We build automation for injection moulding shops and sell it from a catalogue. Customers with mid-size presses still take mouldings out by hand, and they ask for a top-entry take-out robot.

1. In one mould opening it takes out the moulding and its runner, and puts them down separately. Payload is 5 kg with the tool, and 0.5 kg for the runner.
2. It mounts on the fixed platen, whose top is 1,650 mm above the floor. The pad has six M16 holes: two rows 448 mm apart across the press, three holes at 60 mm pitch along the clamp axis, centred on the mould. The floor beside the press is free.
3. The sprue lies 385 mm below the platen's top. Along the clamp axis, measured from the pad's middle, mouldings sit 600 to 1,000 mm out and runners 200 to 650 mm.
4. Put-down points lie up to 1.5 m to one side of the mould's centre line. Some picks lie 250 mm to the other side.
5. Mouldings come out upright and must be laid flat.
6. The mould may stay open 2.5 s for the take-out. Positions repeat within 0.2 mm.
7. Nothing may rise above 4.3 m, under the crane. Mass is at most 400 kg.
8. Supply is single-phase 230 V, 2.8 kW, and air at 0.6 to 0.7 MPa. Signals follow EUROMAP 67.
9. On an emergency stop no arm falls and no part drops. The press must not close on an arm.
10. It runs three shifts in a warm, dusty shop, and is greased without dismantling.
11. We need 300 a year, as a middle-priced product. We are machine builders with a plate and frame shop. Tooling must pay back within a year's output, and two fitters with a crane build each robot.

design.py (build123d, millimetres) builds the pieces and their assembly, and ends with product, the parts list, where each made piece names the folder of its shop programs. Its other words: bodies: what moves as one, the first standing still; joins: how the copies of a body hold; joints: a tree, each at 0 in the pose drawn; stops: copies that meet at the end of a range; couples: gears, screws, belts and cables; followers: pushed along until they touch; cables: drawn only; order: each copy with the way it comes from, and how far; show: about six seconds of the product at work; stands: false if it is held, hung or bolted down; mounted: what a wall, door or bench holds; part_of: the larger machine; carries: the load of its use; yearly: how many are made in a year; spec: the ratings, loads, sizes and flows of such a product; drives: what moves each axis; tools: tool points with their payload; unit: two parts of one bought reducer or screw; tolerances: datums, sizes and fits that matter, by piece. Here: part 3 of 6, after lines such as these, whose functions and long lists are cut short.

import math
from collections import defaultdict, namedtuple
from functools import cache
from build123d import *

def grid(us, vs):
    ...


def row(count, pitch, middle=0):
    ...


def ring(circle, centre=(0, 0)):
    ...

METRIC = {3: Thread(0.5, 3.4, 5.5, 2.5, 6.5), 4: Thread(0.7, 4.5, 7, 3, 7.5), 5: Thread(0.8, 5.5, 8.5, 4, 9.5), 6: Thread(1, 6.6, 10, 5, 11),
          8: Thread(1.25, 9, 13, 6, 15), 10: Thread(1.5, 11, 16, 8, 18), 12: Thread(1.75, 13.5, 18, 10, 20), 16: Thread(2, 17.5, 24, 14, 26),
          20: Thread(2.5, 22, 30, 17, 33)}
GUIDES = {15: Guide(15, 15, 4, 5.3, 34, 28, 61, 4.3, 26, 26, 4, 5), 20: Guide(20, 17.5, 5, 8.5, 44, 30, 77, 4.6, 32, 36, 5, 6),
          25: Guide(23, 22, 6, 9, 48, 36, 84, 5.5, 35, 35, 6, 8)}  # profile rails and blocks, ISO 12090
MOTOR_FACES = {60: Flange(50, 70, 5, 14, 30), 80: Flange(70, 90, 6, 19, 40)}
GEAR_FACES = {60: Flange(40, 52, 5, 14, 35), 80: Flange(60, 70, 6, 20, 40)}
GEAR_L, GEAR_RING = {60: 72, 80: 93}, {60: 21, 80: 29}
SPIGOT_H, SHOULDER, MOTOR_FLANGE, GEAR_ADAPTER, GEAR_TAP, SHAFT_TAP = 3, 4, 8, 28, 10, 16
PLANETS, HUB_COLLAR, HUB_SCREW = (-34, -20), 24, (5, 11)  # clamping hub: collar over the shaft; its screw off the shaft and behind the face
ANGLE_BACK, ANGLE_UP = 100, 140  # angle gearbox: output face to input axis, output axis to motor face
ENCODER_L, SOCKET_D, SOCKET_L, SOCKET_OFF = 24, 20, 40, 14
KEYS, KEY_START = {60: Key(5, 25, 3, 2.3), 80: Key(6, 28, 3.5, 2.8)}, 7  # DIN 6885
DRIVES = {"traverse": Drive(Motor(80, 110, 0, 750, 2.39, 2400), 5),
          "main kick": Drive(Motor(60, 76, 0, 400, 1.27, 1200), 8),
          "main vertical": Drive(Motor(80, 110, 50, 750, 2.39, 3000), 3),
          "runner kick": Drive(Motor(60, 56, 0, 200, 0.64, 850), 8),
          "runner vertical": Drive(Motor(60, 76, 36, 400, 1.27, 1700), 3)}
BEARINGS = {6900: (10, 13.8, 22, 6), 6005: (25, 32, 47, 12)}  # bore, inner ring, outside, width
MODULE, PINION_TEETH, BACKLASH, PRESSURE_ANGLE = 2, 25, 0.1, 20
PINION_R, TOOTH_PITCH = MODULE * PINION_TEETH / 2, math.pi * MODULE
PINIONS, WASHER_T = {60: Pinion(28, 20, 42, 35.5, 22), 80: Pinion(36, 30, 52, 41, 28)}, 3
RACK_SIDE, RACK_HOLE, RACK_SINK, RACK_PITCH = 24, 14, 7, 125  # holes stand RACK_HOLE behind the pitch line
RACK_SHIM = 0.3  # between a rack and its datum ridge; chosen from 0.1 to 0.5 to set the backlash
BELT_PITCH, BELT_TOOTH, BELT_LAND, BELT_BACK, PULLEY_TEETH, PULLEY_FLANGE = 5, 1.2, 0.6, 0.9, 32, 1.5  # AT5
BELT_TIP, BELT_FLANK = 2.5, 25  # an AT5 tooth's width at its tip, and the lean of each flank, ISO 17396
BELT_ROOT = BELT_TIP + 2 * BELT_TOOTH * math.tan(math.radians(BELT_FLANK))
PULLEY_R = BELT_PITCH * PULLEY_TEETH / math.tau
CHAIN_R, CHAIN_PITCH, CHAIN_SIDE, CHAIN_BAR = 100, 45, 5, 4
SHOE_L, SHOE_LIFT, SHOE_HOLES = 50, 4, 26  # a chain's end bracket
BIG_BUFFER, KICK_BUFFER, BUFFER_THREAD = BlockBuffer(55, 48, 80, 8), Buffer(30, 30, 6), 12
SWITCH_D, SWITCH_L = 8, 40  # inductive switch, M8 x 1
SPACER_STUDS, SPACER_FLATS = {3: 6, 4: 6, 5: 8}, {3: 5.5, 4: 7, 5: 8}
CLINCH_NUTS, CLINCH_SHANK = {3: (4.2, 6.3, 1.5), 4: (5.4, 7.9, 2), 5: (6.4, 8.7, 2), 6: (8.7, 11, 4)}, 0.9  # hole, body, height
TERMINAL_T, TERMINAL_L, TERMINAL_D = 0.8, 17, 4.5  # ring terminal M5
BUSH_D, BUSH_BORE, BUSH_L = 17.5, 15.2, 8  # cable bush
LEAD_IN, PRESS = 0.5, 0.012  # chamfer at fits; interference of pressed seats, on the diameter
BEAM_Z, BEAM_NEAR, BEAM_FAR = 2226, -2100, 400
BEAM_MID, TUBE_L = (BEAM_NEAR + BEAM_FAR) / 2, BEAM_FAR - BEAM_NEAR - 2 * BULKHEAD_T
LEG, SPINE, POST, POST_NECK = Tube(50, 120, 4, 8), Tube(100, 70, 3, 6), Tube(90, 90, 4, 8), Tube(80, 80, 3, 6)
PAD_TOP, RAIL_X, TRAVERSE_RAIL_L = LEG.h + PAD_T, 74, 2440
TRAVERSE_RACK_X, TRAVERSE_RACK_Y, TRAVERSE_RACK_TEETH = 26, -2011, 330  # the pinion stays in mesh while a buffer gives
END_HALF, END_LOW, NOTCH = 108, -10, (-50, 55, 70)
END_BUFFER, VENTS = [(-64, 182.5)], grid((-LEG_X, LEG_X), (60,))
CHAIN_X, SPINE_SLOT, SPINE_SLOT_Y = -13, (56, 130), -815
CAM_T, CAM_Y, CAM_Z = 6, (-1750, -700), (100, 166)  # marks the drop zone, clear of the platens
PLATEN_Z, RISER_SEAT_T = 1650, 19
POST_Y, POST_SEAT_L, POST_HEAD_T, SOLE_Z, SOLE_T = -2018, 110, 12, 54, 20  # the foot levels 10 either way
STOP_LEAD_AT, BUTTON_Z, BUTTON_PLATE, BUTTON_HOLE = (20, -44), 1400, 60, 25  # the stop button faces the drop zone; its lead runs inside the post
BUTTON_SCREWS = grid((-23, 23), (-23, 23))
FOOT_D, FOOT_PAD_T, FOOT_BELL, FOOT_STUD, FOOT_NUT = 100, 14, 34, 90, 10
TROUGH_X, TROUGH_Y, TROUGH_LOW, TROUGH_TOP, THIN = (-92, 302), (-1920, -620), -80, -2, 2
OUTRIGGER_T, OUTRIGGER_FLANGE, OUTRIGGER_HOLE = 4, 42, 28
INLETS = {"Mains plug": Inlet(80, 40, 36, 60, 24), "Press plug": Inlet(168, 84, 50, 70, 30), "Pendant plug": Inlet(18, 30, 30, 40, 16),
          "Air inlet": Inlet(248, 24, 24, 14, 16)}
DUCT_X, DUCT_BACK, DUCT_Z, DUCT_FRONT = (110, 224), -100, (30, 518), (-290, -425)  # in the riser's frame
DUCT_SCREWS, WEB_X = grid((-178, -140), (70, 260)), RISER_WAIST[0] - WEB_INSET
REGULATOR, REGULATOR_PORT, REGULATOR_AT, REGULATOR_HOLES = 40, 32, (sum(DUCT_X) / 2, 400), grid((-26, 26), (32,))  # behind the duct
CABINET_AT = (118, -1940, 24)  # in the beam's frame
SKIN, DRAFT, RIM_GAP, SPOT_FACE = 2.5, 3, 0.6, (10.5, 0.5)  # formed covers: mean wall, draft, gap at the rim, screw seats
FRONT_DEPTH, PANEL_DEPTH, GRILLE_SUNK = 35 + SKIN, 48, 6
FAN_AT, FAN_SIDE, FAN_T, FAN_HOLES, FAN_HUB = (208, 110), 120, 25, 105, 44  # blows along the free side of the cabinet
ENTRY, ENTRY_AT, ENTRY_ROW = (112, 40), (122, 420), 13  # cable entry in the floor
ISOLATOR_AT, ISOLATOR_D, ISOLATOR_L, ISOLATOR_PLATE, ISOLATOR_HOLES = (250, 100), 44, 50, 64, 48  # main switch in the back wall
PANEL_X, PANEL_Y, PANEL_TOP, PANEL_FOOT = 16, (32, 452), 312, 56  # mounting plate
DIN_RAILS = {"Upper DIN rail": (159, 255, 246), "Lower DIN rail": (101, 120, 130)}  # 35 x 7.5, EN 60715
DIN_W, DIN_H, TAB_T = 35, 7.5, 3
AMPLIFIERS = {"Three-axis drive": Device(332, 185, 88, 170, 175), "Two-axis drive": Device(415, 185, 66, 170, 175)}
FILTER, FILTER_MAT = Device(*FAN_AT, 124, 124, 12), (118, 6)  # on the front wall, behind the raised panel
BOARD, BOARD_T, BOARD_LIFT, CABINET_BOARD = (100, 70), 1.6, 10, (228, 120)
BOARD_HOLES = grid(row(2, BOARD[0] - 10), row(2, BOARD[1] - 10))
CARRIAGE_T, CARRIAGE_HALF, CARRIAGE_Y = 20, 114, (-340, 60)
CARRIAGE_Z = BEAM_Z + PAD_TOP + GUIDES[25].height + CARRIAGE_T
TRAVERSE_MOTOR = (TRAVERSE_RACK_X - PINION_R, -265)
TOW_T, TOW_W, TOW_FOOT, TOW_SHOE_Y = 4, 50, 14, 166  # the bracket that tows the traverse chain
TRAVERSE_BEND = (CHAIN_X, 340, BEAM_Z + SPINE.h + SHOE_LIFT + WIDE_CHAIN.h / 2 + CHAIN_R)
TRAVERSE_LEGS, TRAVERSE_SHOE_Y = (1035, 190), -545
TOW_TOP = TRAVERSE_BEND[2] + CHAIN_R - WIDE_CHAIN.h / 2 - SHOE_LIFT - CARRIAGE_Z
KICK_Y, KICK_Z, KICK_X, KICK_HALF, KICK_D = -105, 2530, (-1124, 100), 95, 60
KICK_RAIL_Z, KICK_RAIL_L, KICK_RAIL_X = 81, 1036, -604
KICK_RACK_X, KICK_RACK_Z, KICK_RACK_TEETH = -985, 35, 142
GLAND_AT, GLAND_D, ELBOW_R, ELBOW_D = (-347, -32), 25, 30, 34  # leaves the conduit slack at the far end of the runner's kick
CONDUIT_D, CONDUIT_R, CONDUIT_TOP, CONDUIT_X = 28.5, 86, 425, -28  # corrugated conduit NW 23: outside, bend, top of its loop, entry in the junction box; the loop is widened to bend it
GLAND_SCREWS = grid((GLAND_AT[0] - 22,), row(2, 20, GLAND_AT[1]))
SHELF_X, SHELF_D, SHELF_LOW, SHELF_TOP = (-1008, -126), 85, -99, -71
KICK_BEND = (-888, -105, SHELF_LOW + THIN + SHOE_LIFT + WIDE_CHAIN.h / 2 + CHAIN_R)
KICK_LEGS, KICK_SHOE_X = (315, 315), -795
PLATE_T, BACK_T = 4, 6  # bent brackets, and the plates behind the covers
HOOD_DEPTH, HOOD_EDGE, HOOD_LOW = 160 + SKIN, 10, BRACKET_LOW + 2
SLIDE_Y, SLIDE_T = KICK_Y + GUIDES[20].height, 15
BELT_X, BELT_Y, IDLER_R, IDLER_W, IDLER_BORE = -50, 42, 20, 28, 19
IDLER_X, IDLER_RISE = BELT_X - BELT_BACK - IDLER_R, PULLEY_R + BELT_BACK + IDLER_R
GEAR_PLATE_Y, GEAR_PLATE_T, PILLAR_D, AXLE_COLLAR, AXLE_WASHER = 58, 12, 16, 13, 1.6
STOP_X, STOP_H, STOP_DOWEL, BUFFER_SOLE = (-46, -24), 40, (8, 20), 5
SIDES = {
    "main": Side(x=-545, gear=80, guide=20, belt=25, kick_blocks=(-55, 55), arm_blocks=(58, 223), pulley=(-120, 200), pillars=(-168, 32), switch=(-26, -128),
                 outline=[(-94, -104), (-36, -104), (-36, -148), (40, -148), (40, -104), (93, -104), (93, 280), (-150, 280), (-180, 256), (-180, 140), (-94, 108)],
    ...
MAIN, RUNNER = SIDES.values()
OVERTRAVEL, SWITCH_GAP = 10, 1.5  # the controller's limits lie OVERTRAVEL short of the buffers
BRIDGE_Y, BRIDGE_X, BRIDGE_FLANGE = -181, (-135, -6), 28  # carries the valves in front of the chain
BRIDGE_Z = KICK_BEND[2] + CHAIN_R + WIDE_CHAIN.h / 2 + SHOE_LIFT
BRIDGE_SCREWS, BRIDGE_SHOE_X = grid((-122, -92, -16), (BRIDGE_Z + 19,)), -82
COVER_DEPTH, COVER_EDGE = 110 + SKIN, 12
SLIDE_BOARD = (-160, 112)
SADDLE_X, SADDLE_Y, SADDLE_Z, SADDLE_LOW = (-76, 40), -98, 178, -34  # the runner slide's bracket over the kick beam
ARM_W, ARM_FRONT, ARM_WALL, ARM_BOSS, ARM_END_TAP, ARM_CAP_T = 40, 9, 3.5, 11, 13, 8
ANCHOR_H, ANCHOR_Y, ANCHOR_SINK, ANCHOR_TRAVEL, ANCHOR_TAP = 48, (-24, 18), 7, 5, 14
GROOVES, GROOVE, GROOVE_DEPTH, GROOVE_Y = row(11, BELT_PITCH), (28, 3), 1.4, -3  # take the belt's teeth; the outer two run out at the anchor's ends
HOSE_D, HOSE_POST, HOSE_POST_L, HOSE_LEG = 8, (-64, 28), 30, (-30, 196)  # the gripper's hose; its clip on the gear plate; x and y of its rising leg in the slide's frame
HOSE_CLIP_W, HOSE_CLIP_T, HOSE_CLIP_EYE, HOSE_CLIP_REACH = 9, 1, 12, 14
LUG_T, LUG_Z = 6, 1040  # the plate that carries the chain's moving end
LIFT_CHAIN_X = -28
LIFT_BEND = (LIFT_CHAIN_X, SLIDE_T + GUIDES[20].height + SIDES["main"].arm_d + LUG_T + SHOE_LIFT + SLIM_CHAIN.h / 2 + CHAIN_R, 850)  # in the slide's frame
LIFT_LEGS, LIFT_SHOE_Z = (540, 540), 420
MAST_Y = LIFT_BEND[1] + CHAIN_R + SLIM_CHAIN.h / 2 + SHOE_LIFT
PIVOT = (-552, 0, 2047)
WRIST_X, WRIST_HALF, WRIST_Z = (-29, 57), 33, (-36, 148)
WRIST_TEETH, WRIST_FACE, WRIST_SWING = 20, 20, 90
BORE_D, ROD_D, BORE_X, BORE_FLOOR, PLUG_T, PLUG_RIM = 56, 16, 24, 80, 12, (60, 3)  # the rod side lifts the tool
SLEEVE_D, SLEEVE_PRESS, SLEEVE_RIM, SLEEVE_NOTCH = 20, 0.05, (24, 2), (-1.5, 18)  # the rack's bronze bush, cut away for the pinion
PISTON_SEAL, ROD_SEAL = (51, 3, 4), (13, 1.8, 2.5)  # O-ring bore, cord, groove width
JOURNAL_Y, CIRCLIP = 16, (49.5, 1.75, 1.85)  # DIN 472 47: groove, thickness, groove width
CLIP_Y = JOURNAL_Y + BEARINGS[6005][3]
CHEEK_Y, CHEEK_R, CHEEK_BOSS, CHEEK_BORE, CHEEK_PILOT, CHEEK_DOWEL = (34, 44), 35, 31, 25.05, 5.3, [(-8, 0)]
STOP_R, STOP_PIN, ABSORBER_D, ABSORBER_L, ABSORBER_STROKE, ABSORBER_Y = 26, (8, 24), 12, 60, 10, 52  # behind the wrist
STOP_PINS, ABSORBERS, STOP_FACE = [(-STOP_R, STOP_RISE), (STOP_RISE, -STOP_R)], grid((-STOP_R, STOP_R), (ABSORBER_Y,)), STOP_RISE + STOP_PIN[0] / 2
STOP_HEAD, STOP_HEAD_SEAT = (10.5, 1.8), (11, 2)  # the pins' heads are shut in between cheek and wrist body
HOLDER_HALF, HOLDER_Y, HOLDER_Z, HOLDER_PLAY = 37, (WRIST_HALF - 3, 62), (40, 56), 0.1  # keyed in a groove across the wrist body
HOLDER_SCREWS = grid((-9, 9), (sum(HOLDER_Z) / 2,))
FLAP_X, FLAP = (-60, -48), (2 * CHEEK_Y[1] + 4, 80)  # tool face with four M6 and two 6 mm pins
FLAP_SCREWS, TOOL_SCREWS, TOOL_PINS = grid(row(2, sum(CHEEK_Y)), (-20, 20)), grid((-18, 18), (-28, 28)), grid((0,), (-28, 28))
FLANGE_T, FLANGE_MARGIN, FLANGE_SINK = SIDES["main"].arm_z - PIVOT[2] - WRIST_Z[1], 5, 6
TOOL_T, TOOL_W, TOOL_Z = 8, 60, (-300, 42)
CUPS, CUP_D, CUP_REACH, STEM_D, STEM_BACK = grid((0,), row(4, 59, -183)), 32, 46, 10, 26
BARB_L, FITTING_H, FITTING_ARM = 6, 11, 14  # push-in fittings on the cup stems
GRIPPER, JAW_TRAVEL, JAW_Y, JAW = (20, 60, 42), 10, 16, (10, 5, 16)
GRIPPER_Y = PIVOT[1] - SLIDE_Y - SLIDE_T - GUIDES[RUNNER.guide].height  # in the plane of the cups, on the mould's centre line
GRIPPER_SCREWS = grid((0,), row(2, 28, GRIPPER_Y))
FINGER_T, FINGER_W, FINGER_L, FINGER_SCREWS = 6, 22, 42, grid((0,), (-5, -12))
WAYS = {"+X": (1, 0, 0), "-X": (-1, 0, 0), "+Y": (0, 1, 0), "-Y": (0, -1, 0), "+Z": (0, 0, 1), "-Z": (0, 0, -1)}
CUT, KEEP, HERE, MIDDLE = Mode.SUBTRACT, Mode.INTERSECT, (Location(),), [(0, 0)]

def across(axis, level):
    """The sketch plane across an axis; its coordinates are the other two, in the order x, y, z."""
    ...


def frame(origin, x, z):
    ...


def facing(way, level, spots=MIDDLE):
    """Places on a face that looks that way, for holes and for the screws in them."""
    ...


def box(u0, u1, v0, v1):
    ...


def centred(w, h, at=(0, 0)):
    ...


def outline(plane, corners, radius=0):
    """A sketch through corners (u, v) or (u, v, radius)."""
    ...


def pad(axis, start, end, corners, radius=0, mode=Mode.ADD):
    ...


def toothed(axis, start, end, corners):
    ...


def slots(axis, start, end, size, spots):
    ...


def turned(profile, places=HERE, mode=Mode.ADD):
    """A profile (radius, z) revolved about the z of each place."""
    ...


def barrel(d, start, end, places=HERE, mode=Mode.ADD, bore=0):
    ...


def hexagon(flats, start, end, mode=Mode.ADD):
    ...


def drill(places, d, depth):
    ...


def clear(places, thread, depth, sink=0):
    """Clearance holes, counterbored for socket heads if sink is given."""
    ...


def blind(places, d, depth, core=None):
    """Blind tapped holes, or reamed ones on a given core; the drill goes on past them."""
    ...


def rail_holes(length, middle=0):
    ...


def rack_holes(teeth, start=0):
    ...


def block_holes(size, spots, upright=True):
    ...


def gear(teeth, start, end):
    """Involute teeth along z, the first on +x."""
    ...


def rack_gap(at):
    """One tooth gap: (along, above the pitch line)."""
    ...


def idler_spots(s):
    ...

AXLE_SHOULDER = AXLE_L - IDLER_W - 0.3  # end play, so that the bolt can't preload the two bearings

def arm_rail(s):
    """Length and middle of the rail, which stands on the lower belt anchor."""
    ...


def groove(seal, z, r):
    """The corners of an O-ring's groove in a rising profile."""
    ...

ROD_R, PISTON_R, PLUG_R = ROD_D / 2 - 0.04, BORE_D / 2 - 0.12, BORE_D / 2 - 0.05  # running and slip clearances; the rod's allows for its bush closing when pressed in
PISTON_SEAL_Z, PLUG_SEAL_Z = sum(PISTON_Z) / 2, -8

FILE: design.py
def make_rack_bush():
    r, bore, rim, low, under = (SLEEVE_D + SLEEVE_PRESS) / 2, ROD_D / 2, SLEEVE_RIM[0] / 2, WRIST_Z[0], BORE_FLOOR - SLEEVE_RIM[1]
    with BuildPart() as p:
        turned([(bore, low), (r - LEAD_IN, low), (r, low + LEAD_IN), (r, under), (rim, under), (rim, BORE_FLOOR), (bore + 1, BORE_FLOOR), (bore, BORE_FLOOR - 2)])
        pad("Y", -SLEEVE_D, SLEEVE_D, box(-SLEEVE_D, SLEEVE_NOTCH[0], -SLEEVE_NOTCH[1], SLEEVE_NOTCH[1]), mode=CUT)
    return p.part


def make_cylinder_plug():
    rim, under = PLUG_RIM[0] / 2, -PLUG_RIM[1]
    with BuildPart() as p:
        turned([(0, -PLUG_T), (PLUG_R - LEAD_IN, -PLUG_T), (PLUG_R, LEAD_IN - PLUG_T), *groove(PISTON_SEAL, PLUG_SEAL_Z, PLUG_R), (PLUG_R, under), (rim, under), (rim, 0), (0, 0)])
    return p.part


def make_wrist_shaft():
    r = (BEARINGS[6005][0] + PRESS) / 2
    with BuildPart() as p:
        turned([(0, -WRIST_HALF), (r - LEAD_IN, -WRIST_HALF), (r, LEAD_IN - WRIST_HALF), (r, WRIST_HALF - LEAD_IN), (r - LEAD_IN, WRIST_HALF), (0, WRIST_HALF)])
        barrel(CHEEK_BOSS, -JOURNAL_Y, JOURNAL_Y)
        gear(WRIST_TEETH, -WRIST_FACE / 2, WRIST_FACE / 2)
        for end in (("+Z", WRIST_HALF), ("-Z", -WRIST_HALF)):
            blind(facing(*end), 6, 12)
            blind(facing(*end, CHEEK_DOWEL), 5, 8, core=4.8)
    return p.part


def cheek():
    (inner, outer), r = CHEEK_Y, CHEEK_BORE / 2
    pad("Y", inner, outer, [(FLAP_X[1], -CHEEK_R), (CHEEK_R, -CHEEK_R, CHEEK_R), (CHEEK_R, CHEEK_R, CHEEK_R), (FLAP_X[1], CHEEK_R)])
    barrel(CHEEK_BOSS, CLIP_Y - inner, 0, facing("-Y", CLIP_Y))
    turned([(0, 0), (r + LEAD_IN, 0), (r, -LEAD_IN), (r, -CHEEK_PILOT), (0, -CHEEK_PILOT)], facing("-Y", CLIP_Y), CUT)
    clear(facing("+Y", outer), 6, outer - CLIP_Y)
    drill(facing("+Y", outer, CHEEK_DOWEL), 5, outer - CLIP_Y)
    blind(facing("-X", FLAP_X[1], FLAP_SCREWS[2:]), 5, 12)


def make_wrist_cheek():
    with BuildPart() as p:
        cheek()
    return p.part


def make_stop_cheek():
    with BuildPart() as p:
        cheek()
        drill(facing("-Y", CHEEK_Y[0], STOP_PINS), STOP_PIN[0], CHEEK_Y[1] - CHEEK_Y[0])
        drill(facing("-Y", CHEEK_Y[0], STOP_PINS), *STOP_HEAD_SEAT)
    return p.part


def make_stop_pin():
    r, head, tip = STOP_PIN[0] / 2 + PRESS, STOP_HEAD[0] / 2, STOP_PIN[1] - STOP_HEAD_SEAT[1]
    with BuildPart() as p:
        turned([(0, -STOP_HEAD[1]), (head, -STOP_HEAD[1]), (head, 0), (r, 0), (r, tip - LEAD_IN), (r - LEAD_IN, tip), (0, tip)])
    return p.part


def make_absorber_holder():
    with BuildPart() as p:
        pad("X", -HOLDER_HALF, HOLDER_HALF, box(*HOLDER_Y, *HOLDER_Z))
        drill(facing("+Z", HOLDER_Z[1], ABSORBERS), ABSORBER_D, HOLDER_Z[1] - HOLDER_Z[0])
        clear(facing("+Y", HOLDER_Y[1], HOLDER_SCREWS), 6, HOLDER_Y[1] - HOLDER_Y[0])
    return p.part


def make_wrist_flap():
    thick = FLAP_X[1] - FLAP_X[0]
    with BuildPart() as p:
        pad("X", 0, thick, centred(*FLAP), 4)
        clear(facing("-X", 0, FLAP_SCREWS), 5, thick, FLANGE_SINK)
        drill(facing("-X", 0, TOOL_SCREWS), 6, thick)
        blind(facing("-X", 0, TOOL_PINS), 6, 8, core=5.8)
    return p.part


def make_tool_plate():
    with BuildPart() as p:
        pad("X", -TOOL_T, 0, box(-TOOL_W / 2, TOOL_W / 2, *TOOL_Z), 8)
        clear(facing("+X", 0, TOOL_SCREWS), 6, TOOL_T)
        drill(facing("+X", 0, TOOL_PINS), 6.1, TOOL_T)
        clear(facing("+X", 0, CUPS), STEM_D, TOOL_T)
    return p.part


def make_io_board():
    with BuildPart() as p:
        pad("Z", 0, BOARD_T, centred(*BOARD))
        drill(facing("+Z", BOARD_T, BOARD_HOLES), 3.2, BOARD_T)
    return p.part


# ---------------------------------------------------------------- Standard parts
@cache
def make_screw(standard, d, length):
    r, t = d / 2, METRIC[d]
    shank = [(0, -length), (r - 0.4, -length), (r, 0.4 - length)]
    head, key = {"ISO4762": ([(r, 0), (t.head / 2, 0), (t.head / 2, 0.9 * d), (t.head / 2 - 0.08 * d, d), (0, d)], t.key),
                 "ISO7380": ([(r, 0), (0.95 * d, 0), (0.95 * d, 0.08 * d), (0.75 * d, 0.4 * d, 0.5 * d), (0.39 * d, 0.55 * d), (0, 0.55 * d)], 0.62 * d),
                 "ISO10642": ([(r, -0.62 * d), (1.12 * d, 0), (0, 0)], 0.62 * d)}[standard]
    with BuildPart() as p:
        turned(shank + head)
        hexagon(key, head[-1][1] - 0.5 * d, head[-1][1], CUT)
    return p.part


def make_set_screw(d, length):
    with BuildPart() as p:
        turned([(0, -length), (d / 2 - 0.6, -length), (d / 2, 0.6 - length), (d / 2, 0), (0, 0)])
        hexagon(d / 2, -d / 2, 0, CUT)
    return p.part


def make_ring(outside, bore, width):
    with BuildPart() as p:
        barrel(outside, 0, width, bore=bore)
    return p.part


def make_dowel(d, length):
    with BuildPart() as p:
        turned([(0, 0), (0.4 * d, 0), (d / 2, 0.1 * d), (d / 2, length - 0.1 * d), (0.4 * d, length), (0, length)])
    return p.part


def make_inner_ring(number):
    bore, middle, _, width = BEARINGS[number]
    return make_ring(middle, bore, width)


def make_outer_ring(number):
    _, middle, outside, width = BEARINGS[number]
    return make_ring(outside, middle + 0.6, width)


def make_o_ring(seal):
    with BuildPart() as p:
        Torus((seal[0] + seal[1]) / 2, seal[1] / 2)
    return p.part


def make_circlip():
    with BuildPart() as p:
        barrel(CIRCLIP[0], 0, CIRCLIP[1], bore=41)
        pad("Z", 0, CIRCLIP[1], box(0, CIRCLIP[0], -4, 4), mode=CUT)
    return p.part


def make_nut(d, flats, height):
    with BuildPart() as p:
        hexagon(flats, 0, height)
        barrel(d, 0, height, mode=CUT)
    return p.part


def make_spacer(d, length, stud=True):
    """A hexagon spacer with a thread above, and a stud or a second thread below."""
    with BuildPart() as p:
        hexagon(SPACER_FLATS[d], 0, length)
        barrel(d, length - 2 * d, length, mode=CUT)
        if stud:
            barrel(d, -SPACER_STUDS[d], 0)
        else:
            barrel(d, 0, 2 * d, mode=CUT)
    return p.part

def make_clinch_nut(d):
    hole, body, height = CLINCH_NUTS[d]
    with BuildPart() as p:
        barrel(body, 0, height, bore=d)
        barrel(hole, -CLINCH_SHANK, 0, bore=d)
    return p.part


def make_ring_terminal():
    with BuildPart() as p:
        pad("Z", 0, TERMINAL_T, box(0, TERMINAL_L, -2, 2))
        barrel(10, 0, TERMINAL_T)
        barrel(TERMINAL_D, -8, 0, facing("+X", TERMINAL_L, [(0, TERMINAL_D / 2 + 0.1)]))
        drill(facing("+Z", TERMINAL_T), 5.3, TERMINAL_T)
    return p.part


PLUNGER_D, PLUNGER_L, PLUNGER_COLLAR = 6, 31, (8, 3)


def make_absorber():
    """Its stop face on z = 0, the plunger along -z."""
    with BuildPart() as p:
        barrel(ABSORBER_D, 0, ABSORBER_L)
        barrel(PLUNGER_D + 0.1, 0, PLUNGER_L, mode=CUT)
        barrel(PLUNGER_COLLAR[0] + 0.1, PLUNGER_L - PLUNGER_COLLAR[1] - ABSORBER_STROKE, PLUNGER_L, mode=CUT)
        hexagon(5, ABSORBER_L - 4, ABSORBER_L, CUT)
    return p.part


def make_absorber_plunger():
    with BuildPart() as p:
        barrel(PLUNGER_D, 0, PLUNGER_L)
        barrel(PLUNGER_COLLAR[0], PLUNGER_L - PLUNGER_COLLAR[1], PLUNGER_L)
    return p.part


def make_buffer(b):
    with BuildPart() as p:
        turned([(0, 0), (b.d / 2, 0), (b.d / 2, b.length, 2), (0, b.length)])
        barrel(b.thread, -BUFFER_THREAD, 0)
    return p.part


def make_traverse_buffer():
    """It covers the back of the end plate's horn, and its front plate spreads the carriage's blow over the whole block."""
    b, middle = BIG_BUFFER, (NOTCH[0] - END_HALF) / 2 - END_BUFFER[0][0]
    with BuildPart() as p:
        pad("Z", 0, b.length, centred(b.w, b.h, (middle, 0)), 2)
        barrel(b.thread, 0, BUFFER_THREAD, mode=CUT)
    return p.part


def make_block_buffer(s):
    with BuildPart() as p:
        pad("Z", 0, s.stop.buffer, centred(STOP_X[1] - STOP_X[0], STOP_H - 2), 2)
        clear(facing("+Z", s.stop.buffer), 6, s.stop.buffer, s.stop.buffer - BUFFER_SOLE)
    return p.part


def make_levelling_foot():
    r = FOOT_D / 2
    with BuildPart() as p:
        turned([(0, FOOT_PAD_T), (r, FOOT_PAD_T), (r, FOOT_PAD_T + 12, 8), (16, FOOT_BELL), (10, FOOT_BELL), (10, FOOT_STUD), (0, FOOT_STUD)])
    return p.part


def rail_section(size, play=0):
    g = GUIDES[size]
    w, h = g.rail_w / 2 + play, g.rail_h + play
    side = [(w, 0), (w, 0.35 * g.rail_h + play), (w - 2, 0.35 * g.rail_h + 2 + play), (w - 2, 0.8 * g.rail_h - 2 - play), (w, 0.8 * g.rail_h - play), (w, h - 1), (w - 1, h)]
    return side + [(-y, z) for y, z in side[::-1]]


def make_rail(size, length):
    g = GUIDES[size]
    with BuildPart() as p:
        pad("X", -length / 2, length / 2, rail_section(size))
        clear(facing("+Z", g.rail_h, grid(rail_holes(length), (0,))), g.screw, g.rail_h, g.sink)
    return p.part


def make_guide_block(size):
    g = GUIDES[size]
    with BuildPart() as p:
        pad("X", 10 - g.block_l / 2, g.block_l / 2 - 10, box(-g.block_w / 2, g.block_w / 2, g.gap, g.height))
        pad("X", -g.block_l / 2, g.block_l / 2, box(0.5 - g.block_w / 2, g.block_w / 2 - 0.5, g.gap, g.height - 1), 2)  # end caps with wipers
        pad("X", -g.block_l, g.block_l, rail_section(size, 0.03), mode=CUT)
        drill(facing("+Z", g.height, block_holes(size, MIDDLE, upright=False)), g.tap, g.tap_depth)
    return p.part


def make_rack(teeth):
    length, back = teeth * TOOTH_PITCH, MODULE - RACK_SIDE
    edge = [corner for k in range(teeth + 1) for corner in rack_gap(k * TOOTH_PITCH)][2:-2]
    with BuildPart() as p:
        toothed("Z", 0, RACK_SIDE, [(0, back), (length, back), (length, edge[-1][1]), *edge[::-1], (0, edge[0][1])])
        clear(facing("+Z", RACK_SIDE, grid(rack_holes(teeth), (-RACK_HOLE,))), 6, RACK_SIDE, RACK_SINK)
    return p.part


def make_rack_shim(teeth, height):
    back = MODULE - RACK_SIDE
    with BuildPart() as p:
        pad("Z", 0, height, box(0, teeth * TOOTH_PITCH, back - RACK_SHIM, back))
    return p.part


# ---------------------------------------------------------------- Servo motors and gearboxes (flange on z = 0, shaft along +z)
def motor_barrel(m, start, end):
    pad("Z", start, end, centred(m.size, m.size), 4)
    barrel(m.size / 5 + 1, start, end, facing("+Z", 0, ring(MOTOR_FACES[m.size].circle + 3)), CUT)
    barrel(2 * m.size, start, end, mode=CUT, bore=MOTOR_FACES[m.size].circle + 3)


def stator_d(m):
    return 0.85 * m.size


def socket_mouth(m):
    return m.size / 2 + SOCKET_OFF, 0, SOCKET_L - m.length


def make_motor_case(m):
    face, (x, _, mouth) = MOTOR_FACES[m.size], socket_mouth(m)
    with BuildPart() as p:
        motor_barrel(m, -m.length, -MOTOR_FLANGE)
        pad("Z", -MOTOR_FLANGE, 0, centred(m.size, m.size), 4)
        barrel(face.spigot - 0.04, 0, SPIGOT_H)
        barrel(stator_d(m), 8 - m.length, -12, mode=CUT)
        barrel(face.shaft + 0.1, -m.length, SPIGOT_H, mode=CUT)
        clear(facing("+Z", 0, ring(face.circle)), face.screw, MOTOR_FLANGE)
        pad("X", m.size / 2, x, centred(SOCKET_D + 2, SOCKET_D + 2, (0, 12 - m.length)))  # keyed angle socket: power, brake and encoder
        barrel(SOCKET_D, 2 - m.length, mouth, [Pos(x, 0, 0)])
    return p.part


def make_stator(m):
    with BuildPart() as p:
        barrel(stator_d(m), 11 - m.length, -15, bore=m.size / 2 + 1)
    return p.part


def make_rotor(m):
    face = MOTOR_FACES[m.size]
    with BuildPart() as p:
        barrel(face.shaft, -m.length - m.brake - 10, face.shaft_l)
        barrel(m.size / 2, 14 - m.length, -18)
        barrel(face.shaft + 5, 8.05 - m.length, -12.05)
    return p.part


def make_brake(m):
    with BuildPart() as p:
        motor_barrel(m, -m.length - m.brake, -m.length)
        barrel(MOTOR_FACES[m.size].shaft + 0.2, -m.length - m.brake, -m.length, mode=CUT)
    return p.part


def make_encoder(m):
    seat = -m.length - m.brake
    with BuildPart() as p:
        turned([(0, seat - ENCODER_L), (25, seat - ENCODER_L, 5), (25, seat), (0, seat)])
        barrel(MOTOR_FACES[m.size].shaft + 0.2, seat - 11, seat, mode=CUT)
    return p.part


def motor_seat(axis):
    """Where the motor sits on its gearbox; the main vertical one stands on an angle gearbox."""
    size = DRIVES[axis].motor.size
    return frame((ANGLE_UP, 0, -ANGLE_BACK), "+Z", "-X") if axis == "main vertical" else Pos(0, 0, -GEAR_L[size])


def sun_r(axis):
    return GEAR_RING[DRIVES[axis].motor.size] / (DRIVES[axis].ratio - 1)


def hub_screw(size, level=6):
    return facing("+Y", level, [(MOTOR_FACES[size].shaft / 2 + HUB_SCREW[0], HUB_SCREW[1])])


def make_gear_housing(axis):
    size, seat = DRIVES[axis].motor.size, motor_seat(axis)
    out, motor = GEAR_FACES[size], MOTOR_FACES[size]
    with BuildPart() as p:
        barrel(size, -GEAR_L[size], 0)
        barrel(out.spigot - 0.04, 0, SPIGOT_H)
        extrude(outline(Plane(seat), centred(size, size), 4), GEAR_ADAPTER)
        if axis == "main vertical":
            pad("Z", -ANGLE_BACK - size / 2, size / 2 - ANGLE_BACK, centred(size, size), 4)
            barrel(size - 6, 0, ANGLE_UP, [seat])
            barrel(2 * GEAR_RING[size], -ANGLE_BACK - 30, PLANETS[0], mode=CUT)
            barrel(motor.shaft + 12.1, 0, ANGLE_UP, [seat], CUT)
        barrel(2 * GEAR_RING[size], PLANETS[0] - 0.5, -13.95, mode=CUT)
        barrel(out.shaft + 5.1, PLANETS[1], SPIGOT_H, mode=CUT)
        barrel(motor.spigot, 0, SPIGOT_H + 0.5, [seat], CUT)
        barrel(motor.shaft + 12.1, 0, GEAR_L[size] + PLANETS[0], [seat], CUT)
        barrel(motor.shaft + HUB_COLLAR + 2, 0, 2 * HUB_SCREW[1] - 3, [seat], CUT)
        barrel(8, 0, size, [seat * at for at in hub_screw(size)], CUT)
        drill(facing("+Z", 0, ring(out.circle)), out.screw, GEAR_TAP)
        drill([seat * at for at in facing("-Z", 0, ring(motor.circle))], motor.screw, GEAR_TAP)
    return p.part


def make_gear_output(axis):
    size = DRIVES[axis].motor.size
    out, key, sun = GEAR_FACES[size], KEYS[size], sun_r(axis)
    with BuildPart() as p:
        barrel(out.shaft - 0.02, 0, out.shaft_l)
        barrel(out.shaft + 5, PLANETS[1], SHOULDER)
        barrel(2 * GEAR_RING[size] - 2, PLANETS[1], -14)
        barrel(GEAR_RING[size] - sun - 0.6, *PLANETS, PolarLocations((GEAR_RING[size] + sun) / 2, 3).locations)
        if axis == "main vertical":
            turned([(0, PLANETS[1]), (0, 16 - ANGLE_BACK), (15.5, 16 - ANGLE_BACK), (21.5, 22 - ANGLE_BACK), (sun - 1, 26 - ANGLE_BACK), (sun - 1, PLANETS[1])])
        slots("X", out.shaft / 2 - key.shaft_depth, out.shaft, (key.w - PRESS, key.length), [(0, KEY_START + key.length / 2)])
        drill(facing("+Z", out.shaft_l), out.screw, SHAFT_TAP)
    return p.part


def make_gear_input(axis):
    """The slit hub that clamps the motor's shaft, with the sun or the bevel pinion."""
    size = DRIVES[axis].motor.size
    motor, neck = MOTOR_FACES[size], GEAR_L[size] + PLANETS[0] - 1
    with BuildPart() as p:
        barrel(motor.shaft + 12, 5, neck)
        barrel(motor.shaft + HUB_COLLAR, 5, 2 * HUB_SCREW[1] - 5)
        if axis == "main vertical":
            turned([(0, neck), (10, neck), (10, ANGLE_UP - 24), (18.5, ANGLE_UP - 19), (13.5, ANGLE_UP - 14), (0, ANGLE_UP - 14)])
        else:
            barrel(2 * sun_r(axis), neck, GEAR_L[size] + PLANETS[1] - 0.5)
        barrel(motor.shaft, 5, motor.shaft_l + 1, mode=CUT)
        pad("Z", 5, 22, box(0, size, -0.75, 0.75), mode=CUT)
        clear(hub_screw(size, 26), 4, 26, 20)
        drill(hub_screw(size, 0), 4, GEAR_TAP)
    return p.part


def make_key(size):
    key, floor = KEYS[size], GEAR_FACES[size].shaft / 2 - KEYS[size].shaft_depth
    with BuildPart() as p:
        pad("X", floor, floor + key.w, centred(key.w, key.length, (0, KEY_START + key.length / 2)), key.w / 2)
    return p.part


# ---------------------------------------------------------------- Belts and chains
BELT_MIDDLE = GEAR_PLATE_Y + GEAR_PLATE_T - BELT_Y  # along the gearbox's shaft


def pulley_end(s):
    return BELT_MIDDLE + s.belt / 2 + 2


def make_pulley(s):
    r, key, bore, end = PULLEY_R - BELT_LAND - 0.02, KEYS[s.gear], GEAR_FACES[s.gear].shaft, pulley_end(s)
    start = 2 * BELT_MIDDLE - end
    rim = [(radius * math.cos(a), radius * math.sin(a)) for k in range(PULLEY_TEETH)
           for radius, part in ((r, 0), (r, 0.25), (r - BELT_TOOTH, 0.35), (r - BELT_TOOTH, 0.9)) for a in [(k + part) * math.tau / PULLEY_TEETH]]
    with BuildPart() as p:
        toothed("Z", start, end, rim)
        barrel(2 * r + 6, start, start + PULLEY_FLANGE)
        barrel(2 * r + 6, end - PULLEY_FLANGE, end)
        barrel(PINIONS[s.gear].hub, SHOULDER, start)
        barrel(bore, 0, end, mode=CUT)
        pad("Z", 0, end, box(0, bore / 2 + key.hub_depth, -key.w / 2, key.w / 2), mode=CUT)
    return p.part


def make_belt(s):
    land, y, (low, high) = BELT_X + BELT_LAND, BELT_Y - SLIDE_T - GUIDES[s.guide].height, (s.anchors[0] + GROOVES[1], s.anchors[1] + GROOVES[-2])
    edge = [(land + h, low + k * BELT_PITCH + along) for k in range(round((high - low) / BELT_PITCH) + 1)
            for h, along in ((0, -BELT_ROOT / 2), (BELT_TOOTH, -BELT_TIP / 2), (BELT_TOOTH, BELT_TIP / 2), (0, BELT_ROOT / 2))]
    with BuildPart() as p:
        toothed("Y", y - s.belt / 2, y + s.belt / 2, [*edge, (BELT_X - BELT_BACK, edge[-1][1]), (BELT_X - BELT_BACK, edge[0][1])])
    return p.part


def make_belt_loop(s):
    # The part of the belt that leaves the arm between the idlers and wraps the pulley
    (x, z), back, thick = s.pulley, PULLEY_R + BELT_BACK, BELT_BACK + BELT_LAND
    with BuildPart() as p:
        for r, mode in ((back, Mode.ADD), (back - thick, CUT)):
            pad("Y", BELT_Y - s.belt / 2, BELT_Y + s.belt / 2, [(x - r, z - r, r), (IDLER_X, z - r), (IDLER_X, z + r), (x - r, z + r, r)], mode=mode)
        with BuildSketch(across("Y", BELT_Y)):
            with Locations(*idler_spots(s)):
                Circle(IDLER_R + thick)
                Circle(IDLER_R, mode=CUT)
            with Locations((IDLER_X + IDLER_R / 2, z)):
                Rectangle(IDLER_R, 2 * IDLER_RISE - 6, mode=KEEP)
        extrude(amount=s.belt / 2, both=True)
    return p.part


def make_chain(chain, legs):
    """An energy chain: its bend about the origin, the fixed leg at -y and the moving leg at +y."""
    inner, turn = chain.w / 2 - CHAIN_SIDE, round(math.pi * CHAIN_R / CHAIN_PITCH)
    links = [Rot(0, 0, 180 * k / turn) * Pos(0, -CHAIN_R, 0) for k in range(turn + 1)]
    for leg, side in zip(legs, (-1, 1)):
        links += [Pos(-x, side * CHAIN_R, 0) * Rot(0, 0, 90 + 90 * side) for x in range(CHAIN_PITCH, leg - 25, CHAIN_PITCH)]
    with BuildPart() as gap:
        Box(26, chain.h + 8, 2 * inner)
        with Locations((0, 7)):
            Box(3, chain.h / 2 - 4, chain.w, align=(Align.CENTER, Align.MIN, Align.CENTER))
    with BuildPart() as p:
        for half, h, mode in ((chain.w / 2, chain.h / 2, Mode.ADD), (inner, chain.h / 2 - CHAIN_BAR, CUT)):
            a, b = CHAIN_R + h, CHAIN_R - h
            pad("Z", -half, half, [(-legs[0], -a), (a, -a, a), (a, a, a), (-legs[1], a), (-legs[1], b), (b, b, b), (b, -b, b), (-legs[0], -b)], mode=mode)
        with Locations(*links):
            add(gap.part, mode=CUT)
        drill([link * at for link in links for at in facing("+Z", chain.w / 2) + facing("-Z", -chain.w / 2)], 9, 1.5)
    return p.part


def make_chain_shoe(chain):
    """A chain's end bracket, on z = 0, the chain along x."""
    half, top = chain.w / 2 + 0.2, SHOE_LIFT + chain.h + 0.2
    with BuildPart() as p:
        pad("X", -SHOE_L / 2, SHOE_L / 2, box(-half - 2, half + 2, 0, top + 2), 1)
        pad("X", -SHOE_L, SHOE_L, box(-half, half, SHOE_LIFT - 0.2, top), mode=CUT)
        pad("X", -SHOE_L, SHOE_L, box(CHAIN_SIDE - half, half - CHAIN_SIDE, SHOE_LIFT, top + 2), mode=CUT)
        turned([(0, 1), (4.48, 1), (4.48, 0), (2.25, -2.23), (2.25, -SHOE_LIFT), (0, -SHOE_LIFT)], SHOE_SCREWS, CUT)
    return p.part


SHOE_SCREWS = facing("+Z", SHOE_LIFT - 0.5, grid(row(2, SHOE_HOLES), (0,)))


# ---------------------------------------------------------------- Electrics and air (on z = 0)
def make_din_rail(name):
    length, w, t = DIN_RAILS[name][2], DIN_W / 2, 1
    half = [(12.5, t), (12.5, DIN_H), (w, DIN_H), (w, DIN_H - t), (13.5, DIN_H - t), (13.5, 0)]
    with BuildPart() as p:
        pad("X", -length / 2, length / 2, half + [(-y, z) for y, z in half[::-1]])
        clear(facing("+Z", t, grid(row(2, length - 30), (0,))), 4, t)
    return p.part


def make_din_device(d):
    with BuildPart() as p:
        pad("Z", 3, d.depth - 18, centred(d.w, d.h), 1.5)
        pad("Z", d.depth - 18, d.depth, centred(d.w, d.h - 34), 1.5)
        pad("X", -d.w, d.w, box(-DIN_W / 2, DIN_W / 2, DIN_H - 1, DIN_H), mode=CUT)
        pad("X", -d.w, d.w, box(0.6 - DIN_W / 2, DIN_W / 2 - 0.6, 0, DIN_H), mode=CUT)
        drill(facing("+Z", d.depth - 18, grid(row(int(d.w // 11), 10), row(2, d.h - 16))), 5, 4)  # terminals
    return p.part


def tabbed(d, columns=(0,)):
    """A case with a fixing tab at each end."""
    pad("Z", 0, d.depth, centred(d.w, d.h), 2)
    pad("Z", 0, TAB_T, centred(d.w, d.h + 26), 2)
    clear(facing("+Z", TAB_T, grid(columns, row(2, d.h + 14))), 4, TAB_T)


def make_case(d):
    with BuildPart() as p:
        tabbed(d)
    return p.part


ENTRY_LANES = row(10, 10.6, ENTRY_AT[0])
AMPLIFIER_LANES, PLUG_H = {"Three-axis drive": (0, 2, 4), "Two-axis drive": (1, 3)}, 14
FIN_SIDES = {"Three-axis drive": -1, "Two-axis drive": 1}  # the fins look away from the other drive
DRIVE_PLUGS = dict(zip(("resistor", "bus", "stop", "24 V", "mains", "DC link"), row(6, 27)))


def make_amplifier(name):
    d = AMPLIFIERS[name]
    with BuildPart() as p:
        tabbed(d, row(2, d.w - 40))
        for z in row(9, 14, d.depth / 2):
            pad("Y", -d.h / 2, d.h / 2, centred(24, 8, (FIN_SIDES[name] * d.w / 2, z)), mode=CUT)  # cooling fins
        for lane in AMPLIFIER_LANES[name]:
            pad("Y", -d.h / 2 - PLUG_H, -d.h / 2, centred(18, 16, (0, ENTRY_LANES[lane] - PANEL_X)), 2)  # motor plugs
        for y in DRIVE_PLUGS.values():
            pad("Z", d.depth, d.depth + 8, centred(14, 22, (-8, y)))
    return p.part


def make_valve_block(d, stations=4):
    with BuildPart() as p:
        tabbed(d)
        for x in row(stations - 1, d.w / stations):
            pad("Z", 20, d.depth, centred(2, d.h, (x, 0)), mode=CUT)
        barrel(10, 0, 8, facing("+Y", d.h / 2, grid(row(stations, d.w / stations), (d.depth - 15,))))
    return p.part


def make_fan():
    with BuildPart() as p:
        pad("Z", 0, FAN_T, centred(FAN_SIDE, FAN_SIDE), 4)
        barrel(FAN_SIDE - 4, 0, FAN_T, mode=CUT, bore=FAN_HUB)
        with Locations(*[Rot(0, 0, 360 * k / 7) * Pos(40, 0, FAN_T / 2) * Rot(40, 0, 0) for k in range(7)]):
            Box(37.5, 22, 1.2)
        clear(facing("+Z", FAN_T, grid(row(2, FAN_HOLES), row(2, FAN_HOLES))), 4, FAN_T)
    return p.part


def make_fan_filter():
    side = FILTER_MAT[0]
    with BuildPart() as p:
        tabbed(FILTER)
        pad("Z", 0, FILTER.depth - THIN, centred(side, side), mode=CUT)
        for at in grid(row(3, side / 3), row(3, side / 3)):
            pad("Z", 0, FILTER.depth, centred(36, 36, at), 2, CUT)
    return p.part


def make_filter_mat():
    side, thick = FILTER_MAT
    with BuildPart() as p:
        pad("Z", FILTER.depth - THIN - thick, FILTER.depth - THIN, centred(side, side))
    return p.part


def make_main_switch():
    with BuildPart() as p:
        pad("Z", 0, TAB_T, centred(ISOLATOR_PLATE, ISOLATOR_PLATE), 5)
        barrel(ISOLATOR_D, -ISOLATOR_L, 14)
        pad("Z", 14, 32, centred(10, ISOLATOR_D - 2), 4)  # handle
        clear(facing("+Z", TAB_T, grid(row(2, ISOLATOR_HOLES), row(2, ISOLATOR_HOLES))), 4, TAB_T)
    return p.part


BUTTON_L = 36


def make_stop_button():
    r = BUTTON_HOLE / 2 - 0.5
    with BuildPart() as p:
        pad("Z", 0, TAB_T, centred(BUTTON_PLATE, BUTTON_PLATE), 5)
        turned([(0, -BUTTON_L), (r, -BUTTON_L), (r, 18), (20, 18), (20, 30, 8), (0, 30)])
        clear(facing("+Z", TAB_T, BUTTON_SCREWS), 4, TAB_T)
    return p.part


def make_edge_guard(size, radius, t):
    """Edge strip round an opening in a wall that lies on z = 0."""
    (w, h), lip = size, 1.5
    with BuildPart() as p:
        pad("Z", 0, t, centred(w, h), radius)
        for z in (-lip, t):
            pad("Z", z, z + lip, centred(w + 2 * lip, h + 2 * lip), radius + lip)
        pad("Z", -lip, t + lip, centred(w - 2, h - 2), radius - 1, CUT)
    return p.part


def make_cable_bush():
    r, bore = BUSH_D / 2 + 0.1, BUSH_BORE / 2
    with BuildPart() as p:
        turned([(bore, -BUSH_L), (r - LEAD_IN, -BUSH_L), (r, 1 - BUSH_L), (r, 0), (r + 2.5, 0), (r + 2.5, 1.5, 1), (bore, 1.5, 1)])
    return p.part


def make_hose_clip():
    """A lined P-clip: its screw on the z axis, the hose along y."""
    half, eye = HOSE_CLIP_W / 2, facing("+Y", 0, [(HOSE_CLIP_REACH, HOSE_CLIP_EYE / 2)])
    with BuildPart() as p:
        pad("Z", 0, HOSE_CLIP_T, box(-half, HOSE_CLIP_REACH, -half, half))
        barrel(HOSE_CLIP_EYE, -half, half, eye, bore=HOSE_D)
        clear(facing("+Z", HOSE_CLIP_T), 4, HOSE_CLIP_T)
    return p.part


def make_inlet(name):
    i = INLETS[name]
    with BuildPart() as p:
        pad("Z", 0, i.depth, centred(i.w, i.h), 5)
        pad("Z", 0, TAB_T, centred(i.w + 22, i.h), 3)
        barrel(i.hole, -2 * OUTRIGGER_T, i.depth + 18)
        clear(facing("+Z", TAB_T, grid(row(2, i.w + 12), (0,))), 4, TAB_T)
    return p.part


def make_regulator():
    half = REGULATOR / 2
    with BuildPart() as p:
        pad("Z", 0, REGULATOR, centred(REGULATOR, REGULATOR), 4)
        pad("Z", 0, TAB_T, box(-34, 34, -REGULATOR, 0), 3)  # bracket
        clear(facing("+Z", TAB_T, [(x, -up) for x, up in REGULATOR_HOLES]), 4, TAB_T)
        barrel(18, -REGULATOR_PORT, REGULATOR_PORT, facing("+X", 0, [(0, half)]))  # push-in fittings
        turned([(0, 0), (14, 0), (14, 62, 10), (3, 62), (3, 74), (0, 74)], facing("+Y", half, [(0, half)]))  # bowl
        barrel(26, 0, 32, facing("-Y", -half, [(0, half)]))  # knob
        barrel(32, REGULATOR, REGULATOR + 16)  # gauge
    return p.part


def make_switch(wall):
    """A threaded switch with its lock nut on z = 0, its face wall below."""
    with BuildPart() as p:
        barrel(SWITCH_D, -wall, SWITCH_L - wall)
        hexagon(13, 0, 4)
    return p.part


def make_conduit_elbow():
    mouth = facing("+X", ELBOW_R, [(0, ELBOW_R)])
    with BuildPart() as p:
        pad("Z", 0, TAB_T, box(-28, 20, -19, 19), 4)
        for d, mode in ((ELBOW_D, Mode.ADD), (GLAND_D, CUT)):
            with BuildSketch() as section_:
                Circle(d / 2)
            revolve(section_.sketch, Axis((ELBOW_R, 0, 0), WAYS["+Y"]), 90, mode=mode)
        barrel(ELBOW_D + 2, 0, 20, mouth, bore=CONDUIT_D + 0.5)
        clear(facing("+Z", TAB_T, [(x - GLAND_AT[0], y - GLAND_AT[1]) for x, y in GLAND_SCREWS]), 4, TAB_T)
    return p.part


CHECK_ARM, CHECK_LEVEL, CHECK_BRANCH = 22, 11, (13, 24)


def make_check_valve():
    """The supply comes in along +x and branches off to the other valve's pilot port; its own pilot port looks along -x."""
    supply_ = facing("+X", 0, [(0, CHECK_LEVEL)])
    with BuildPart() as p:
        barrel(5, -4, 0)
        hexagon(10, 0, 4)
        barrel(12, 4, 22)
        barrel(7, 22, 28)  # throttle screw
        barrel(10.5, 0, CHECK_ARM, supply_)
        barrel(8, -CHECK_ARM, 0, supply_)
        barrel(8, CHECK_LEVEL, CHECK_BRANCH[1], [Pos(CHECK_BRANCH[0], 0, 0)])
        barrel(2.5, -4, 12, mode=CUT)
        barrel(4, 0, CHECK_ARM, supply_, CUT)
    return p.part


def make_grease_nipple():
    with BuildPart() as p:
        turned([(0, -5), (3, -5), (3, 3), (2, 5), (3.25, 7.5, 1), (2, 10), (0, 10)])
        hexagon(7, 0, 3)
    return p.part


def make_reed_switch():
    with BuildPart() as p:
        pad("Z", 0, 5, box(-4, 4, -26, 4), 1.5)
        clear(facing("+Z", 5), 3, 5)
    return p.part


def make_cup_stem():
    with BuildPart() as p:
        barrel(STEM_D, BARB_L - STEM_BACK, 14)
        hexagon(14, 0, 4)
        barrel(6, -STEM_BACK, CUP_REACH - 14)
        barrel(3, -STEM_BACK, CUP_REACH, mode=CUT)
    return p.part


def make_cup_fitting(*ways):
    """A push-in tee or elbow on a cup's stem."""
    ports = [at for way in ways for at in facing(way, 0, [(0, FITTING_H)])]
    with BuildPart() as p:
        barrel(11.5, 0, FITTING_H + 6)
        barrel(10.5, 0, FITTING_ARM, ports)
        barrel(6 - PRESS, 0, BARB_L, mode=CUT)
        barrel(5, 0, FITTING_H + 3, mode=CUT)
        barrel(4, 0, FITTING_ARM, ports, CUT)
    return p.part


def make_cup():
    r, z = CUP_D / 2, CUP_REACH
    with BuildPart() as p:
        turned([(2.6, z - 20), (7, z - 20), (7, z - 15), (r - 1, z - 11), (7, z - 6), (r, z - 0.6), (r, z), (r - 1, z), (5, z - 6), (r - 3.5, z - 11), (2.6, z - 14)])
    return p.part


def make_gripper():
    w, length, h = GRIPPER
    with BuildPart() as p:
        pad("Z", 0, h, centred(w, length), 2)
        pad("Z", 3, 12, centred(w - 4, length - 6), mode=CUT)
        pad("Z", 0, 3, centred(JAW[0] + 0.1, 2 * (JAW_Y + JAW[1])), mode=CUT)
        barrel(8, 0, 10, facing("+Y", length / 2, [(0, 26)]))
        drill(facing("+Z", h, [(x, y - GRIPPER_Y) for x, y in GRIPPER_SCREWS]), 4, 10)
    return p.part


def make_jaw():
    w, t, h = JAW
    with BuildPart() as p:
        pad("Y", JAW_Y, JAW_Y + t, [(-w / 2, -h), (w / 2, -h), (w / 2, 4), (0.5, 4), (0.5, 2.5), (-w / 2, 2.5)])
        pad("Y", -JAW_Y, JAW_Y + t, box(0.5, GRIPPER[0] / 2 - 2.05, 3.05, 11.95))
        clear(facing("+Y", JAW_Y + t, FINGER_SCREWS), 3, t)
    return p.part


# ---------------------------------------------------------------- Where the groups stand
RISER, BEAM, CARRIAGE, KICK, WRIST = Pos(0, 0, PLATEN_Z), Pos(0, 0, BEAM_Z), Pos(0, 0, CARRIAGE_Z), Pos(0, KICK_Y, KICK_Z), Pos(*PIVOT)
CABINET, POST_BASE = BEAM * Pos(*CABINET_AT), Pos(0, POST_Y, 0)
SLIDE = {n: Pos(s.x, SLIDE_Y, KICK_Z) for n, s in SIDES.items()}
ARM = {n: Pos(s.x, SLIDE_Y + SLIDE_T + GUIDES[s.guide].height, s.arm_z) for n, s in SIDES.items()}
HOOD_RIM, COVER_RIM = KICK * Pos(0, -KICK_D - BACK_T, 0), SLIDE["main"] * Pos(0, BRIDGE_Y - BACK_T, 0)
LUG, GRIP = ARM["main"] * Pos(0, MAIN.arm_d, LUG_Z), ARM["runner"] * Pos(0, GRIPPER_Y, -ARM_CAP_T - GRIPPER[2])
PISTON, TOOL, CHEEKS = WRIST * Pos(BORE_X, 0, 0), WRIST * Pos(FLAP_X[0], 0, 0), [WRIST, WRIST * Rot(180, 0, 0)]
JAWS = {"rear jaw": GRIP, "front jaw": GRIP * Rot(0, 0, 180)}
FLAG = ARM["main"] * Pos(0, 0, MAIN.anchors[0] - ANCHOR_H / 2)
HOSE_SEAT = SLIDE["runner"] * facing("+Y", GEAR_PLATE_Y + GEAR_PLATE_T, [HOSE_POST])[0]
PLUNGERS = {"upright plunger": WRIST * Pos(*ABSORBERS[0], STOP_FACE), "level plunger": WRIST * Pos(*ABSORBERS[1], STOP_FACE - ABSORBER_STROKE)}
TRAVERSE_RAILS = [BEAM * frame((x, BEAM_MID, PAD_TOP), "+Y", "+Z") for x in (-RAIL_X, RAIL_X)]
KICK_RAILS = [KICK * frame((KICK_RAIL_X, 0, z), "+X", "+Y") for z in (-KICK_RAIL_Z, KICK_RAIL_Z)]
ARM_RAIL = {n: ARM[n] * frame((0, 0, arm_rail(s)[1]), "+Z", "-Y") for n, s in SIDES.items()}
TRAVERSE_RACK = BEAM * frame((TRAVERSE_RACK_X, TRAVERSE_RACK_Y, PAD_TOP), "+Y", "+Z")
KICK_RACK = KICK * frame((KICK_RACK_X, 0, KICK_RACK_Z), "+X", "+Y")
GEARBOX = {"traverse": CARRIAGE * frame((*TRAVERSE_MOTOR, 0), "+Y", "-Z"),
           **{f"{n} kick": SLIDE[n] * frame((s.motor[0], SLIDE_T, s.motor[1]), "-Z", "-Y") for n, s in SIDES.items()},
           **{f"{n} vertical": SLIDE[n] * frame((s.pulley[0], GEAR_PLATE_Y + GEAR_PLATE_T, s.pulley[1]), "+Z", "-Y") for n, s in SIDES.items()}}
HUB = {axis: at * motor_seat(axis) for axis, at in GEARBOX.items()}  # each hub's screw faces away from the arm
MOTOR = {axis: at * Rot(0, 0, 180 * ("kick" in axis)) for axis, at in HUB.items()}
CARRIER = {axis: "carriage" if axis == "traverse" else axis.split()[0] + " slide" for axis in DRIVES}
GEAR_WALL = {axis: {"traverse": CARRIAGE_T, "kick": SLIDE_T, "vertical": GEAR_PLATE_T}[axis.split()[-1]] for axis in DRIVES}
BY_SIZE = {size: [axis for axis, d in DRIVES.items() if d.motor.size == size] for size in GEAR_FACES}
WHEEL_END = {"traverse": PINIONS[80].floor, **{f"{n} kick": PINIONS[60].floor for n in SIDES}, **{f"{n} vertical": pulley_end(s) for n, s in SIDES.items()}}


def meshed(gearbox, rack):
    """The gearbox's shaft, turned so that its pinion's first tooth stands in the rack's nearest gap."""
    centre = (rack.inverse() * gearbox).position
    roll = (round(centre.X / TOOTH_PITCH) * TOOTH_PITCH - centre.X) / PINION_R
    tooth = (gearbox.inverse() * rack * Pos(centre + Vector(math.sin(roll), -math.cos(roll), 0))).position
    return gearbox * Rot(0, 0, math.degrees(math.atan2(tooth.Y, tooth.X)))


SHAFT = {**GEARBOX, "traverse": meshed(GEARBOX["traverse"], TRAVERSE_RACK), **{f"{n} kick": meshed(GEARBOX[f"{n} kick"], KICK_RACK) for n in SIDES}}
IDLERS = {f"{n} {level} idler": (f"{n} slide", SLIDE[n] * at) for n, s in SIDES.items()
          for level, at in zip(("lower", "upper"), facing("+Y", SLIDE_T + AXLE_SHOULDER, idler_spots(s)))}
IDLER_RINGS = [Location(), Pos(0, 0, IDLER_W - BEARINGS[6900][3])]
JOURNALS = [at * frame((0, JOURNAL_Y, 0), "+X", "+Y") for at in CHEEKS]
CHAIN = {"traverse": frame(TRAVERSE_BEND, "+Y", "+X"), "kick": KICK * frame(KICK_BEND, "-X", "+Y"), "vertical": SLIDE["main"] * frame(LIFT_BEND, "+Z", "+X")}
TRAVERSE_SHOES = {"frame": BEAM * frame((CHAIN_X, TRAVERSE_SHOE_Y, SPINE.h), "+Y", "+Z"), "carriage": CARRIAGE * frame((CHAIN_X, TOW_SHOE_Y, TOW_TOP), "+Y", "+Z")}
KICK_SHOES = {"carriage": KICK * Pos(KICK_SHOE_X, KICK_BEND[1], SHELF_LOW + THIN),
              "main slide": SLIDE["main"] * frame((BRIDGE_SHOE_X, KICK_Y + KICK_BEND[1] - SLIDE_Y, BRIDGE_Z), "+X", "-Z")}
LIFT_SHOES = {"main slide": SLIDE["main"] * frame((LIFT_CHAIN_X, MAST_Y, LIFT_SHOE_Z), "+Z", "-Y"), "main arm": LUG * frame((LIFT_CHAIN_X, LUG_T, 0), "+Z", "+Y")}

BOARDS = {"frame": CABINET * frame((PANEL_X, *CABINET_BOARD), "+Y", "+X"), "main slide": COVER_RIM * frame((SLIDE_BOARD[0], 0, SLIDE_BOARD[1]), "+X", "-Y")}
SPACERS = {"Front spacer": (4, FRONT_DEPTH - SKIN), "Hood spacer": (5, HOOD_DEPTH - SKIN), "Cover spacer": (5, COVER_DEPTH - SKIN), "Board spacer": (3, BOARD_LIFT),
           "Duct spacer": (5, DUCT_X[0] - WEB_X), "Clip spacer": (4, HOSE_POST_L)}
TIE_L = DUCT_X[1] - DUCT_X[0] - 2 * THIN
SWITCH_WALLS = {"Zone switch": CARRIAGE_Z - BEAM_Z - CAM_Z[1] - SWITCH_GAP, "Gap switch": SADDLE_Z - BRIDGE_Z - PLATE_T - SWITCH_GAP,
                **{f"{n.capitalize()} home switch": SLIDE_T + GUIDES[s.guide].height + ANCHOR_Y[0] - SWITCH_GAP for n, s in SIDES.items()}}
COPIES, BODIES, SEATS, STANDARD = defaultdict(list), defaultdict(list), {}, {}
ON_SHEET = defaultdict(list)  # for a sheet's copy: the copies that it gets before it is fitted, and the way each comes from


def on(body, origin, places=HERE):
    """Places on a body, given from one origin or from each of several."""
    return [(body, o * at) for o in (origin if isinstance(origin, list) else [origin]) for at in places]


def both(part, places):
    """The same places on the main and on the runner slide or arm."""
    return [seat for n, s in SIDES.items() for seat in on(f"{n} {part}", (SLIDE if part == "slide" else ARM)[n], places(s))]


def each(origins, places=HERE):
    return [seat for body, origin in origins.items() for seat in on(body, origin, places)]
